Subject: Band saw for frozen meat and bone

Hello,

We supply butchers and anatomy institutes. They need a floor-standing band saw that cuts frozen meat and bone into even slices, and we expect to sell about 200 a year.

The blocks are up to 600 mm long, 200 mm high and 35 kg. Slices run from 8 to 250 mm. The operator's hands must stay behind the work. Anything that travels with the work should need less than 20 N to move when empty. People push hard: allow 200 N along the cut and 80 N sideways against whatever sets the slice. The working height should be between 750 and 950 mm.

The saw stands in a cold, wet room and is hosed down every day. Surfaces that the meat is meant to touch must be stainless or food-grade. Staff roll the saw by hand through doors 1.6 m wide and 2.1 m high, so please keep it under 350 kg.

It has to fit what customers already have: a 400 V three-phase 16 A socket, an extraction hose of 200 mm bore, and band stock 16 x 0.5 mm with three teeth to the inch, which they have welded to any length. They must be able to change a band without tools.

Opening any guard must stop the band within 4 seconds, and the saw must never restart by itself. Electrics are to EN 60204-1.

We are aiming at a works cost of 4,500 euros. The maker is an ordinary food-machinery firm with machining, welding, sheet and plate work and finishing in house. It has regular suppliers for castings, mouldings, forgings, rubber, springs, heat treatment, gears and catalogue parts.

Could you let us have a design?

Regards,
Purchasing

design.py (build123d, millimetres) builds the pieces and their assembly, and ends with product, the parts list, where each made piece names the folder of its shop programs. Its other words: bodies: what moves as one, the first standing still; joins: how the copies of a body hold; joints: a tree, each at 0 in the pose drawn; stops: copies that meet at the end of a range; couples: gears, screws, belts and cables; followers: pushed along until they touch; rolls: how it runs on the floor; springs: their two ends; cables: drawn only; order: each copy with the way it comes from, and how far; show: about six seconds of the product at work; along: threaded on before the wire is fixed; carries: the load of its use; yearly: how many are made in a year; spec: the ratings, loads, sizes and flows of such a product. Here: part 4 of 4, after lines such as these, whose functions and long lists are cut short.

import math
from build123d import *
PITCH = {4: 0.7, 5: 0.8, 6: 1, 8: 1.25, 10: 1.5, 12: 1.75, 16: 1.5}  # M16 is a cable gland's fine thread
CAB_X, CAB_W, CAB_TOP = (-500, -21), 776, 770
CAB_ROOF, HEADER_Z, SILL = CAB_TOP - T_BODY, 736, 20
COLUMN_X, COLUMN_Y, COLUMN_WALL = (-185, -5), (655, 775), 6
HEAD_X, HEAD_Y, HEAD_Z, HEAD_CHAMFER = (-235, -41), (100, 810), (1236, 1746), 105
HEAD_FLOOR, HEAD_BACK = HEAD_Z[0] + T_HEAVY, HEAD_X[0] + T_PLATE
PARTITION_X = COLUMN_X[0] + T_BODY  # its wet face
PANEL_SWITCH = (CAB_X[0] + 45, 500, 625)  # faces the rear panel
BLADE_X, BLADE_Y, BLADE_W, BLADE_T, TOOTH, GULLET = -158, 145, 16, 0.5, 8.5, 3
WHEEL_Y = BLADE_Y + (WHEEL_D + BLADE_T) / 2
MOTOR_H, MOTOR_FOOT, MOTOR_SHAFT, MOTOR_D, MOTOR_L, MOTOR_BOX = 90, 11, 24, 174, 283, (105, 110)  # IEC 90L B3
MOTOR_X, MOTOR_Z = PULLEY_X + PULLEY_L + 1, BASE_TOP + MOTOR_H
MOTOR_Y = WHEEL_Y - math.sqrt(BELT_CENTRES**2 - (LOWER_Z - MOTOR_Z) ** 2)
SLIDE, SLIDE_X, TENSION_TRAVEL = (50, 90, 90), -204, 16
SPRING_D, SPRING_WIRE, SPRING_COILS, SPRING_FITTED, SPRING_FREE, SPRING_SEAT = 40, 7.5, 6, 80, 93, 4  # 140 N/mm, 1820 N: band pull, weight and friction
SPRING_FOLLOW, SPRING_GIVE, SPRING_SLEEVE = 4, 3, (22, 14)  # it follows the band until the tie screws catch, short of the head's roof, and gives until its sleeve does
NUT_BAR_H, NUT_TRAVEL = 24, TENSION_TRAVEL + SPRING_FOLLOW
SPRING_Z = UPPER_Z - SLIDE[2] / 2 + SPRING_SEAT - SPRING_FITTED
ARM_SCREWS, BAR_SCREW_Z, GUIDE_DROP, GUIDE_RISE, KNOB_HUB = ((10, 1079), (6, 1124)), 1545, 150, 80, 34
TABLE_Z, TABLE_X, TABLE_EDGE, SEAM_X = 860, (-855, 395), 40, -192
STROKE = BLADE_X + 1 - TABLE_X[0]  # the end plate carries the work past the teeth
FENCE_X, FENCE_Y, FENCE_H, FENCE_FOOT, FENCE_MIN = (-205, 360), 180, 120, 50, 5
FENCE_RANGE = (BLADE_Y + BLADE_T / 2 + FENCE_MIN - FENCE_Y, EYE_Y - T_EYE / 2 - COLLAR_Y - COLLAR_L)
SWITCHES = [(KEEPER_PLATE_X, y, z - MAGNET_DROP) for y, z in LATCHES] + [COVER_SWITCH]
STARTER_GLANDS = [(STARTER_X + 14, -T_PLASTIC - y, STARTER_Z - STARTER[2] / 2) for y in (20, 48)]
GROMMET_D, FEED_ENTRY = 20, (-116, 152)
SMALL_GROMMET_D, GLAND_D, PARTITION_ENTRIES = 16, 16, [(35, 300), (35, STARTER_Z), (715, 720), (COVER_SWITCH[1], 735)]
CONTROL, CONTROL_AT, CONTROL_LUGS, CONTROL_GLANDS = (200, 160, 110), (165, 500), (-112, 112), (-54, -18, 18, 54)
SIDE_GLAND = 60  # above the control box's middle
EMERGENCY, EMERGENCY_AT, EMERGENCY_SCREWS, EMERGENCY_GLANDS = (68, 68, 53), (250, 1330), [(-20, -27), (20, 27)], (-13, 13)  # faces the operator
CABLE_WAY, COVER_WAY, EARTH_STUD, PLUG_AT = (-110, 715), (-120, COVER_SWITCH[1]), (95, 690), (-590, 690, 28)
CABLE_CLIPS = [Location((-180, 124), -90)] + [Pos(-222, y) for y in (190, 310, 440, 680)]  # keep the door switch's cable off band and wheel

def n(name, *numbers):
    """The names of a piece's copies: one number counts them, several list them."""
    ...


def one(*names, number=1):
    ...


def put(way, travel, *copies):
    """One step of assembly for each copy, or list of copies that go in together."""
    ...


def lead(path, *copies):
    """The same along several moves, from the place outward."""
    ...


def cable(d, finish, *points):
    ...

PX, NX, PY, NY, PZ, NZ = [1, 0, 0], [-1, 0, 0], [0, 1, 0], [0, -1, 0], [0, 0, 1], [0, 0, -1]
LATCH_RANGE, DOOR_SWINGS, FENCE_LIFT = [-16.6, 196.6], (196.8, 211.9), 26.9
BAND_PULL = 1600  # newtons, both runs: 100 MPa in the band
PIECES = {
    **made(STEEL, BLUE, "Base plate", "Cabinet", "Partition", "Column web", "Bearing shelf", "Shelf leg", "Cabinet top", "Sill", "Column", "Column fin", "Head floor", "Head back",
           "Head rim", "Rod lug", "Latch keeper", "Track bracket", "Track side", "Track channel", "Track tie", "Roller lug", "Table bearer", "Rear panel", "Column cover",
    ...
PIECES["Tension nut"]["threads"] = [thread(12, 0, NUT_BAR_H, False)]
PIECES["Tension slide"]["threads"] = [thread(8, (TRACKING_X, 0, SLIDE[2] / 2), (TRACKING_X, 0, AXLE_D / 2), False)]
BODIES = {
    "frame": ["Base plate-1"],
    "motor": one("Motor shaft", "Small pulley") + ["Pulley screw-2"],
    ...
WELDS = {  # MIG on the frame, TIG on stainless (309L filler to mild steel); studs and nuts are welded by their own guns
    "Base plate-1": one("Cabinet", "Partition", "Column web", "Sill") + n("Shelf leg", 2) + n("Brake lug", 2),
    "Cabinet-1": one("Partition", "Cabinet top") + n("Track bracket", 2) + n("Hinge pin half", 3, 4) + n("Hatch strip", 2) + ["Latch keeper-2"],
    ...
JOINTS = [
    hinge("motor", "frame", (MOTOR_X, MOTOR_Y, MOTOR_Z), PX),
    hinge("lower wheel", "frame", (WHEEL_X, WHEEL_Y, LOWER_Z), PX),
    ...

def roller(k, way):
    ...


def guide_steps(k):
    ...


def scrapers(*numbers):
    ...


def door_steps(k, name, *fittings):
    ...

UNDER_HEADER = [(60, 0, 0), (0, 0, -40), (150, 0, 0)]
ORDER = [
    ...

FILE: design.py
    *put(PX, 150, "@upper wheel", "Wheel washer-2", "Lock washer-2", "Wheel screw-2"),
    # endless; it is changed by hand: guide blocks, wiper and column cover come off their thumb screws, and the stay rod slides back
    {"put": ["Blade-1"], "in_place": "wound"},
    # guides
    *scrapers(3, 4, 5), *lead([(20, 0, 0), (0, -20, 0), *UNDER_HEADER], "Guide lug-1", *n("Lug washer", 2), *n("Lug nut", 2)),
    guide_steps(2), *lead(UNDER_HEADER, "@guide 2"), *lead([(0, -25, 0), *UNDER_HEADER], "Guide screw-2", "Guide nut-2"),
    *put(PX, 70, "Guide clamp-1", n("Clamp screw", 2)), *put(NX, 20, n("Clamp washer", 2), n("Clamp nut", 2)), *put(PZ, 300, "Guide bar-1"),
    *put(NY, 30, "Bar screw-1", one("Guide knob", "Guide knob stud")), *put(NX, 20, n("Bar stop", 2), n("Drag screw", 2)),
    {"group": "arm", "steps": put(PY, 20, "Guide arm-1", "Guide holder-1")}, *put(NZ, 80, "@arm"), *put(NY, 50, "Arm washer-1", "Arm screw-1", "Upper arm screw-1"),
    guide_steps(1), *put(PX, 50, "@guide 1"), *lead([(0, -25, 0), (50, 0, 0)], "Guide screw-1"), *lead([(0, -13, 0), (50, 0, 0)], "Guide nut-1"),

    {"group": "wiper", "steps": put(PZ, 20, "Wiper arm-1") + scrapers(1, 2)}, *put(PX, 170, "@wiper", "Wiper post-1"), *put(NZ, 45, "Thumb screw-1"),
    # covers and doors
    *lead([(10, 0, 0), (0, -60, 0), (-150, 0, 0)], "Door switch-4"),
    {"group": "rear panel", "steps": put(NX, 20, "Rear panel-1", "Belt guard-1") + put(PX, 50, "Door stud-3", "Door magnet-4")}, *put(NX, 70, "@rear panel"), *put(NX, 20, n("Hatch screw", 6), "Tracking cover-1", n("Tracking cover screw", 2)),
    *lead([(-10, 0, 0), (0, 0, 40), (150, 0, 0)], "Door switch-3"),
    {"group": "column cover", "steps": put(NX, 50, "Column cover-1", "Door stud-2", "Door magnet-3")}, *put(PX, 200, "@column cover"), *put(PY, 15, n("Cover screw", 2)),
    *lead([(0, 0, 25), (200, 0, 0)], "Scrap pan-1"), *lead([(-10, 0, 0), (0, 30, 0), (150, 0, 0)], *n("Door switch", 2)),
    *door_steps(2, "Lower door", *put(NX, 20, "Door stud-1")),
    *door_steps(1, "Upper door", *put(NX, 40, n("Door pad", 2)), *put(NY, 15, "Door screw-1"), *put([0, -1, 1], 15, "Door screw-2"), *put(PX, 15, "Door screw-3")),
    {"group": "duct", "steps": put(PX, 15, "Duct tray-1", "Drip strip-1", "Strip rivet-1") + put(PZ, 30, *n("Duct quarter", 4), "Duct collar-1", "Collar bead-1")
     + put(PX, 15, "Hose rivet-1") + put(NY, 15, "Hose rivet-2")},
    *put(PZ, 170, "@duct", n("Duct screw", 4)),
    # sliding table
    *[{"group": f"stop {k}", "steps": put(PX if k < 3 else NX, 25, f"Stop block-{k}", f"Buffer-{k}")} for k in range(1, 5)],
    {"group": "support roller", "steps": put(PY, 20, "Support roller-1", "Roller bush-1") + put(NY, 20, "Roller bush-2")},
    *put(NY, 60, "@support roller", "Shoulder screw-5"), *put(PX, 60, "@stop 3", "@stop 4"), *put(NZ, 20, n("Stop screw", 3, 4)), *put(NZ, 40, "Catch screw-1"),
    {"group": "rear table", "steps": put(NZ, 20, "Rear table-1", n("Table stud", 3, 4, 5, 6))},
    {"group": "carriage", "steps": put(PZ, 50, n("Runner", 3), n("End bar", 2), n("Slat", 5))
     + [step for k, way in enumerate((NY, NY, PY, PY), 1) for step in roller(k, way) + put(way, 45, f"Glide screw-{k}", f"Glide nut-{k + 4}", f"Glide-{k}") + put([-v for v in way], 25, f"Glide nut-{k}")]
     + put(PZ, 50, "@rear table") + put(NZ, 60, n("Stud washer", 3, 4, 5, 6), n("Stud nut", 3, 4, 5, 6))},
    *put(NX, 1300, "@carriage"), *put(NX, 70, "@stop 1", "@stop 2"), *put(NZ, 20, n("Stop screw", 2)),
    *put(NX, 50, "End plate-1", n("End screw", 3, 4)), *put(NY, 20, "Tab screw-1"), *put(PY, 15, "Table nut-1"),
    {"group": "front table", "steps": put(NZ, 20, "Front table-1", n("Table stud", 2))}, *put(PZ, 50, "@front table"),
    *lead([(0, 0, -30), (250, 0, 0), (0, 0, -100)], *n("Stud washer", 2), *n("Stud nut", 2)), *put(PX, 20, n("End screw", 2)),
    # fixed table and fence
    *put(PZ, 50, "Fixed table-1"), *put(NX, 20, n("Table screw", 2)), *put(PX, 20, "Table screw-3", n("Table nut", 2, 3), "Rod eye-1"), *put(NX, 25, "Table nut-4", "Eye bolt-1"),
    {"group": "stay", "steps": put(NX, 30, "Stay sleeve-1", "Collar-3") + put(NY, 10, "Stay foot-1") + put(PX, 240, "Stay rod-1", "Stay collar-1", "Clamp tee-1")
     + put(PY, 15, "Collar screw-3", "Wing screw-2") + put(NZ, 15, "Wing screw-1")},
    *put(PY, 40, "@stay", n("Stay screw", 4)),
    {"group": "fence", "steps": put(PX, 20, "Fence-1", "Fence boss-1") + put(NZ, 30, "Fence lever-1") + put(PX, 15, "Lever screw-1")},
    *put(PX, 60, "@fence", n("Collar", 2)), *put(PY, 700, "Fence rod-1"), *put(PX, 40, "Boss screw-1", one("Handwheel", "Handwheel stud")), *put(NZ, 15, n("Collar screw", 2)),
    *lead([(0, 0, -60), (520, 0, 0)], "Fence bolt-1"), *put(PZ, 20, "Fence knob-1", "Plug-1"),
]

GLANDS = [(x, y, z - 16) for x, y, z in STARTER_GLANDS]
ENTRIES = [(PARTITION_X, y, z) for y, z in PARTITION_ENTRIES]
TOP_GLANDS, LOW_GLANDS = [[(COLUMN_X[0] - CONTROL[2] / 2, CONTROL_AT[0] + y, CONTROL_AT[1] + side * (CONTROL[0] / 2 + 20)) for y in CONTROL_GLANDS] for side in (1, -1)]
TAILS = [(x - 34, y, z) for x, y, z in SWITCHES]
STATION = [(HEAD_X[0] - 5, EMERGENCY_AT[0] + y, EMERGENCY_AT[1]) for y in EMERGENCY_GLANDS]
CLIPPED = [((*list(clip.position)[:2], HEAD_FLOOR + 3.7), PY if k else NX) for k, clip in enumerate(CABLE_CLIPS)]
# The emergency stop and the four guard switches work the safety relay; it, Stop and the overload lie in series with the contactor's coil, and the brake then stops the band in about 2 s
CABLES = [
    cable(11, "black rubber", (GLANDS[0], NZ), ((-85, -25, 360), (-1, 0, -4)), ((-116, -32, 190), NZ), ((FEED_ENTRY[0], 0, FEED_ENTRY[1]), PY), ((-130, 35, 230), PZ),
          (ENTRIES[0], NX), (LOW_GLANDS[0], PZ)),  # seven cores: three phases, earth and the buttons
    cable(9, "black rubber", (LOW_GLANDS[3], NZ), ((-320, MOTOR_Y + 102, 300), (-2, 0, -1)), ((MOTOR_X + MOTOR_BOX[0], MOTOR_Y + 67, MOTOR_Z + MOTOR_BOX[1]), NY)),  # motor, with its earth
    cable(9, "black rubber", (GLANDS[1], NZ), ((10, -40, 596), (4, 1, 0)), ((110, 10, 612), (4, 2, 1)), ((240, 70, 678), (7, 4, 5)), ((385, 158, 800), (2, 1, 3)),
          ((410, 160, 860), (-1, 1, 3), "fence"), ((375, 195, 890), (-2, 1, 0), "fence"), ((335, 205, 950), (-1, 0, 4), "fence"), ((270, 215, 1002), NX, "fence"), ((120, 215, 900), (-3, 0, -1), "fence"),
          ((-80, 215, 900), (-3, 0, 1), "fence"), ((-215, 215, 947), NX, "fence"), ((-278, 215, 920), NZ, "fence"), ((-230, 225, 890), (3, 1, -1), "fence"),
          ((-300, 340, 868), (-1, 1, 0)), ((-530, 580, 868), (-1, 1, 0)), ((-570, 625, 800), NZ), ((-550, 670, 120), NZ), (PLUG_AT, NX)),  # supply cord, stowed behind the fence; it comes off the table to be plugged in
    cable(5, "grey plastic", (TAILS[0], NX), *CLIPPED[:2], ((-180, STATION[0][1] - 10, 1295), PZ), ((HEAD_BACK + 25, *STATION[0][1:]), NX), (STATION[0], NX)),  # upper door switch to emergency stop
    cable(5, "grey plastic", (STATION[1], PX), ((HEAD_BACK + 25, *STATION[1][1:]), PX), ((-180, STATION[1][1] + 5, 1295), NZ), *CLIPPED[2:], ((-150, 715, 1300), PX),
          ((*CABLE_WAY, HEAD_FLOOR + 25), NZ), ((*CABLE_WAY, CAB_ROOF), NZ), (ENTRIES[2], NX), ((-240, 400, 710), NY), (TOP_GLANDS[3], NZ)),  # and on to the relay
    cable(5, "grey plastic", (TAILS[1], NX), ((-130, 30, 590), PZ), (ENTRIES[1], NX), (TOP_GLANDS[0], NZ)),  # lower door switch
    cable(5, "grey plastic", (TAILS[2], NX), ((*COVER_WAY, CAB_TOP + 10), NZ), ((*COVER_WAY, CAB_ROOF - 5), NZ), (ENTRIES[3], NX), ((-225, 400, 740), NY), (TOP_GLANDS[2], NZ)),  # column cover switch
    cable(5, "grey plastic", ((PANEL_SWITCH[0] + 34, *PANEL_SWITCH[1:]), PX),
          ((COLUMN_X[0] - CONTROL[2] / 2, CONTROL_AT[0] + CONTROL[1] / 2 + 20, CONTROL_AT[1] + SIDE_GLAND), NY)),  # rear panel switch
    cable(4, "green plastic", ((COLUMN_X[0] - 3.3, EARTH_STUD[0] + 20, EARTH_STUD[1]), PY), (TOP_GLANDS[1], NZ)),  # earth wire, to a stud of its own that is masked from the paint
]

product = {
    "name": "Meat and bone band saw",
    "yearly": 200,
    "pieces": PIECES,
    "bodies": BODIES,
    "joins": [[b, a, "weld"] for a, others in WELDS.items() for b in others]
    + [["Scrap pan-1", "Base plate-1", "rests"], ["Spring sleeve-1", "Tension nut-1", "rests"], ["Pivot pin-1", "Tension slide-1", "press"], ["Wheel bearing outer-1", "Upper wheel-1", "press"]]
    + [["Grommet-1", "Cabinet-1", "snap"]] + [[c, "Cabinet top-1", "snap"] for c in n("Small grommet", 4, 5)] + [[c, "Partition-1", "snap"] for c in ["Grommet-2"] + n("Small grommet", 3)]
    + [[c, "Tension slide-1", "press"] for c in n("Slide bush", 4)] + [[c, "Support roller-1", "press"] for c in n("Roller bush", 2)],
    "joints": JOINTS,
    "stops": [
        {"joint": "tension nut", "at": -NUT_TRAVEL, "between": ["Tension nut-1", "Thrust nut-2"]},
        {"joint": "tension nut", "at": SPRING_GIVE, "between": ["Spring sleeve-1", "Tension slide-1"]},
        {"joint": "slide", "at": 0, "between": ["Upper wheel-1", "Blade-1"]},  # the taut band; a longer one lets the slide go 9 higher
        {"joint": "guide", "at": -GUIDE_DROP, "between": ["Bar stop-1", "Clamp lug-1"]},
        {"joint": "guide", "at": GUIDE_RISE, "between": ["Bar stop-2", "Clamp lug-1"]},
        {"joint": "table", "at": 0, "between": ["Roller-1", "Buffer-1"]},
        {"joint": "table", "at": STROKE, "between": ["Roller-2", "Buffer-3"]},
        {"joint": "fence.slide", "at": FENCE_RANGE[0], "between": ["Collar-2", "Clamp tee-1"]},
        {"joint": "fence.slide", "at": FENCE_RANGE[1], "between": ["Collar-1", "Rod eye-1"]},
        {"joint": "fence bolt", "at": -0.5, "between": ["Fence knob-1", "Fence-1"]},
        {"joint": "fence bolt", "at": 0, "between": ["Fence bolt-1", "Fixed table-1"]},
        {"joint": "fence.turn", "at": 0, "between": ["Fence-1", "Fixed table-1"]},
        {"joint": "fence.turn", "at": FENCE_LIFT, "between": ["Fence-1", "Head floor-1"]},
    ],

    "couples": [
        {"follows": "lower wheel", "drive": "motor", "between": ["Large pulley-1", "Small pulley-1"], "belt": "Belt-1"},
        {"follows": "upper wheel", "drive": "lower wheel", "between": ["Upper wheel-1", "Lower wheel-1"], "belt": "Blade-1"},  # under feed it also spins the thrust rollers
        {"follows": "tension nut", "drive": "tension", "ratio": -PITCH[12] / 360, "between": ["Tension nut-1", "Tension screw-1"]},
        *[{"follows": f"roller {k}", "drive": "table", "between": [f"Roller-{k}", f"Track channel-{(k + 1) // 2}"], "friction": True} for k in range(1, 5)],
        {"follows": "support roller", "drive": "table", "between": ["Support roller-1", "Runner-3"], "friction": True},
    ],
    "followers": [{"joint": "slide", "between": ["Tie screw-1", "Tension nut-1"], "toward": 1}],
    "springs": [{"copy": "Tension spring-1", "from": ["tension nut", [SLIDE_X, WHEEL_Y, SPRING_Z]], "to": ["slide", [SLIDE_X, WHEEL_Y, SPRING_Z + SPRING_FITTED]]}],
    "rolls": {"along": PY, "wheels": [[f"floor wheel {k}", f"Floor wheel-{k}"] for k in range(1, 5)]},  # with the brake screws slack; the feed pushes along their axles
    "cables": CABLES,
    "order": ORDER,
    "show": [
        {"move": {"handwheel": 180, "fence knob": 180, "guide knob": 180}, "seconds": 0.5},
        {"move": {"fence.slide": -20, "guide": -110}, "seconds": 1},
        {"move": {"handwheel": 0, "fence knob": 0, "guide knob": 0}, "seconds": 0.5},
        {"move": {"motor": 3600, "table": STROKE}, "seconds": 2.5, "steady": True},
        {"move": {"motor": 5760, "table": 0}, "seconds": 1.5, "steady": True},
    ],
    "carries": [{"on": ["Rear table-1"], "newtons": 400}],
    "spec": {
        "volts": 400, "watts": 1500,
        "work": [{"drive": "tension", "by": "hand", "out": "tension nut", "travel": NUT_TRAVEL + SPRING_GIVE, "newtons": BAND_PULL}],
        "loads": [{"on": "End plate-1", "newtons": 250, "way": PX}, {"on": "Upper wheel-1", "newtons": BAND_PULL, "way": NZ},
                  {"on": "Fence-1", "newtons": 100, "way": PY, "at": [BLADE_X, FENCE_Y, TABLE_Z + 30]}],
    },
}
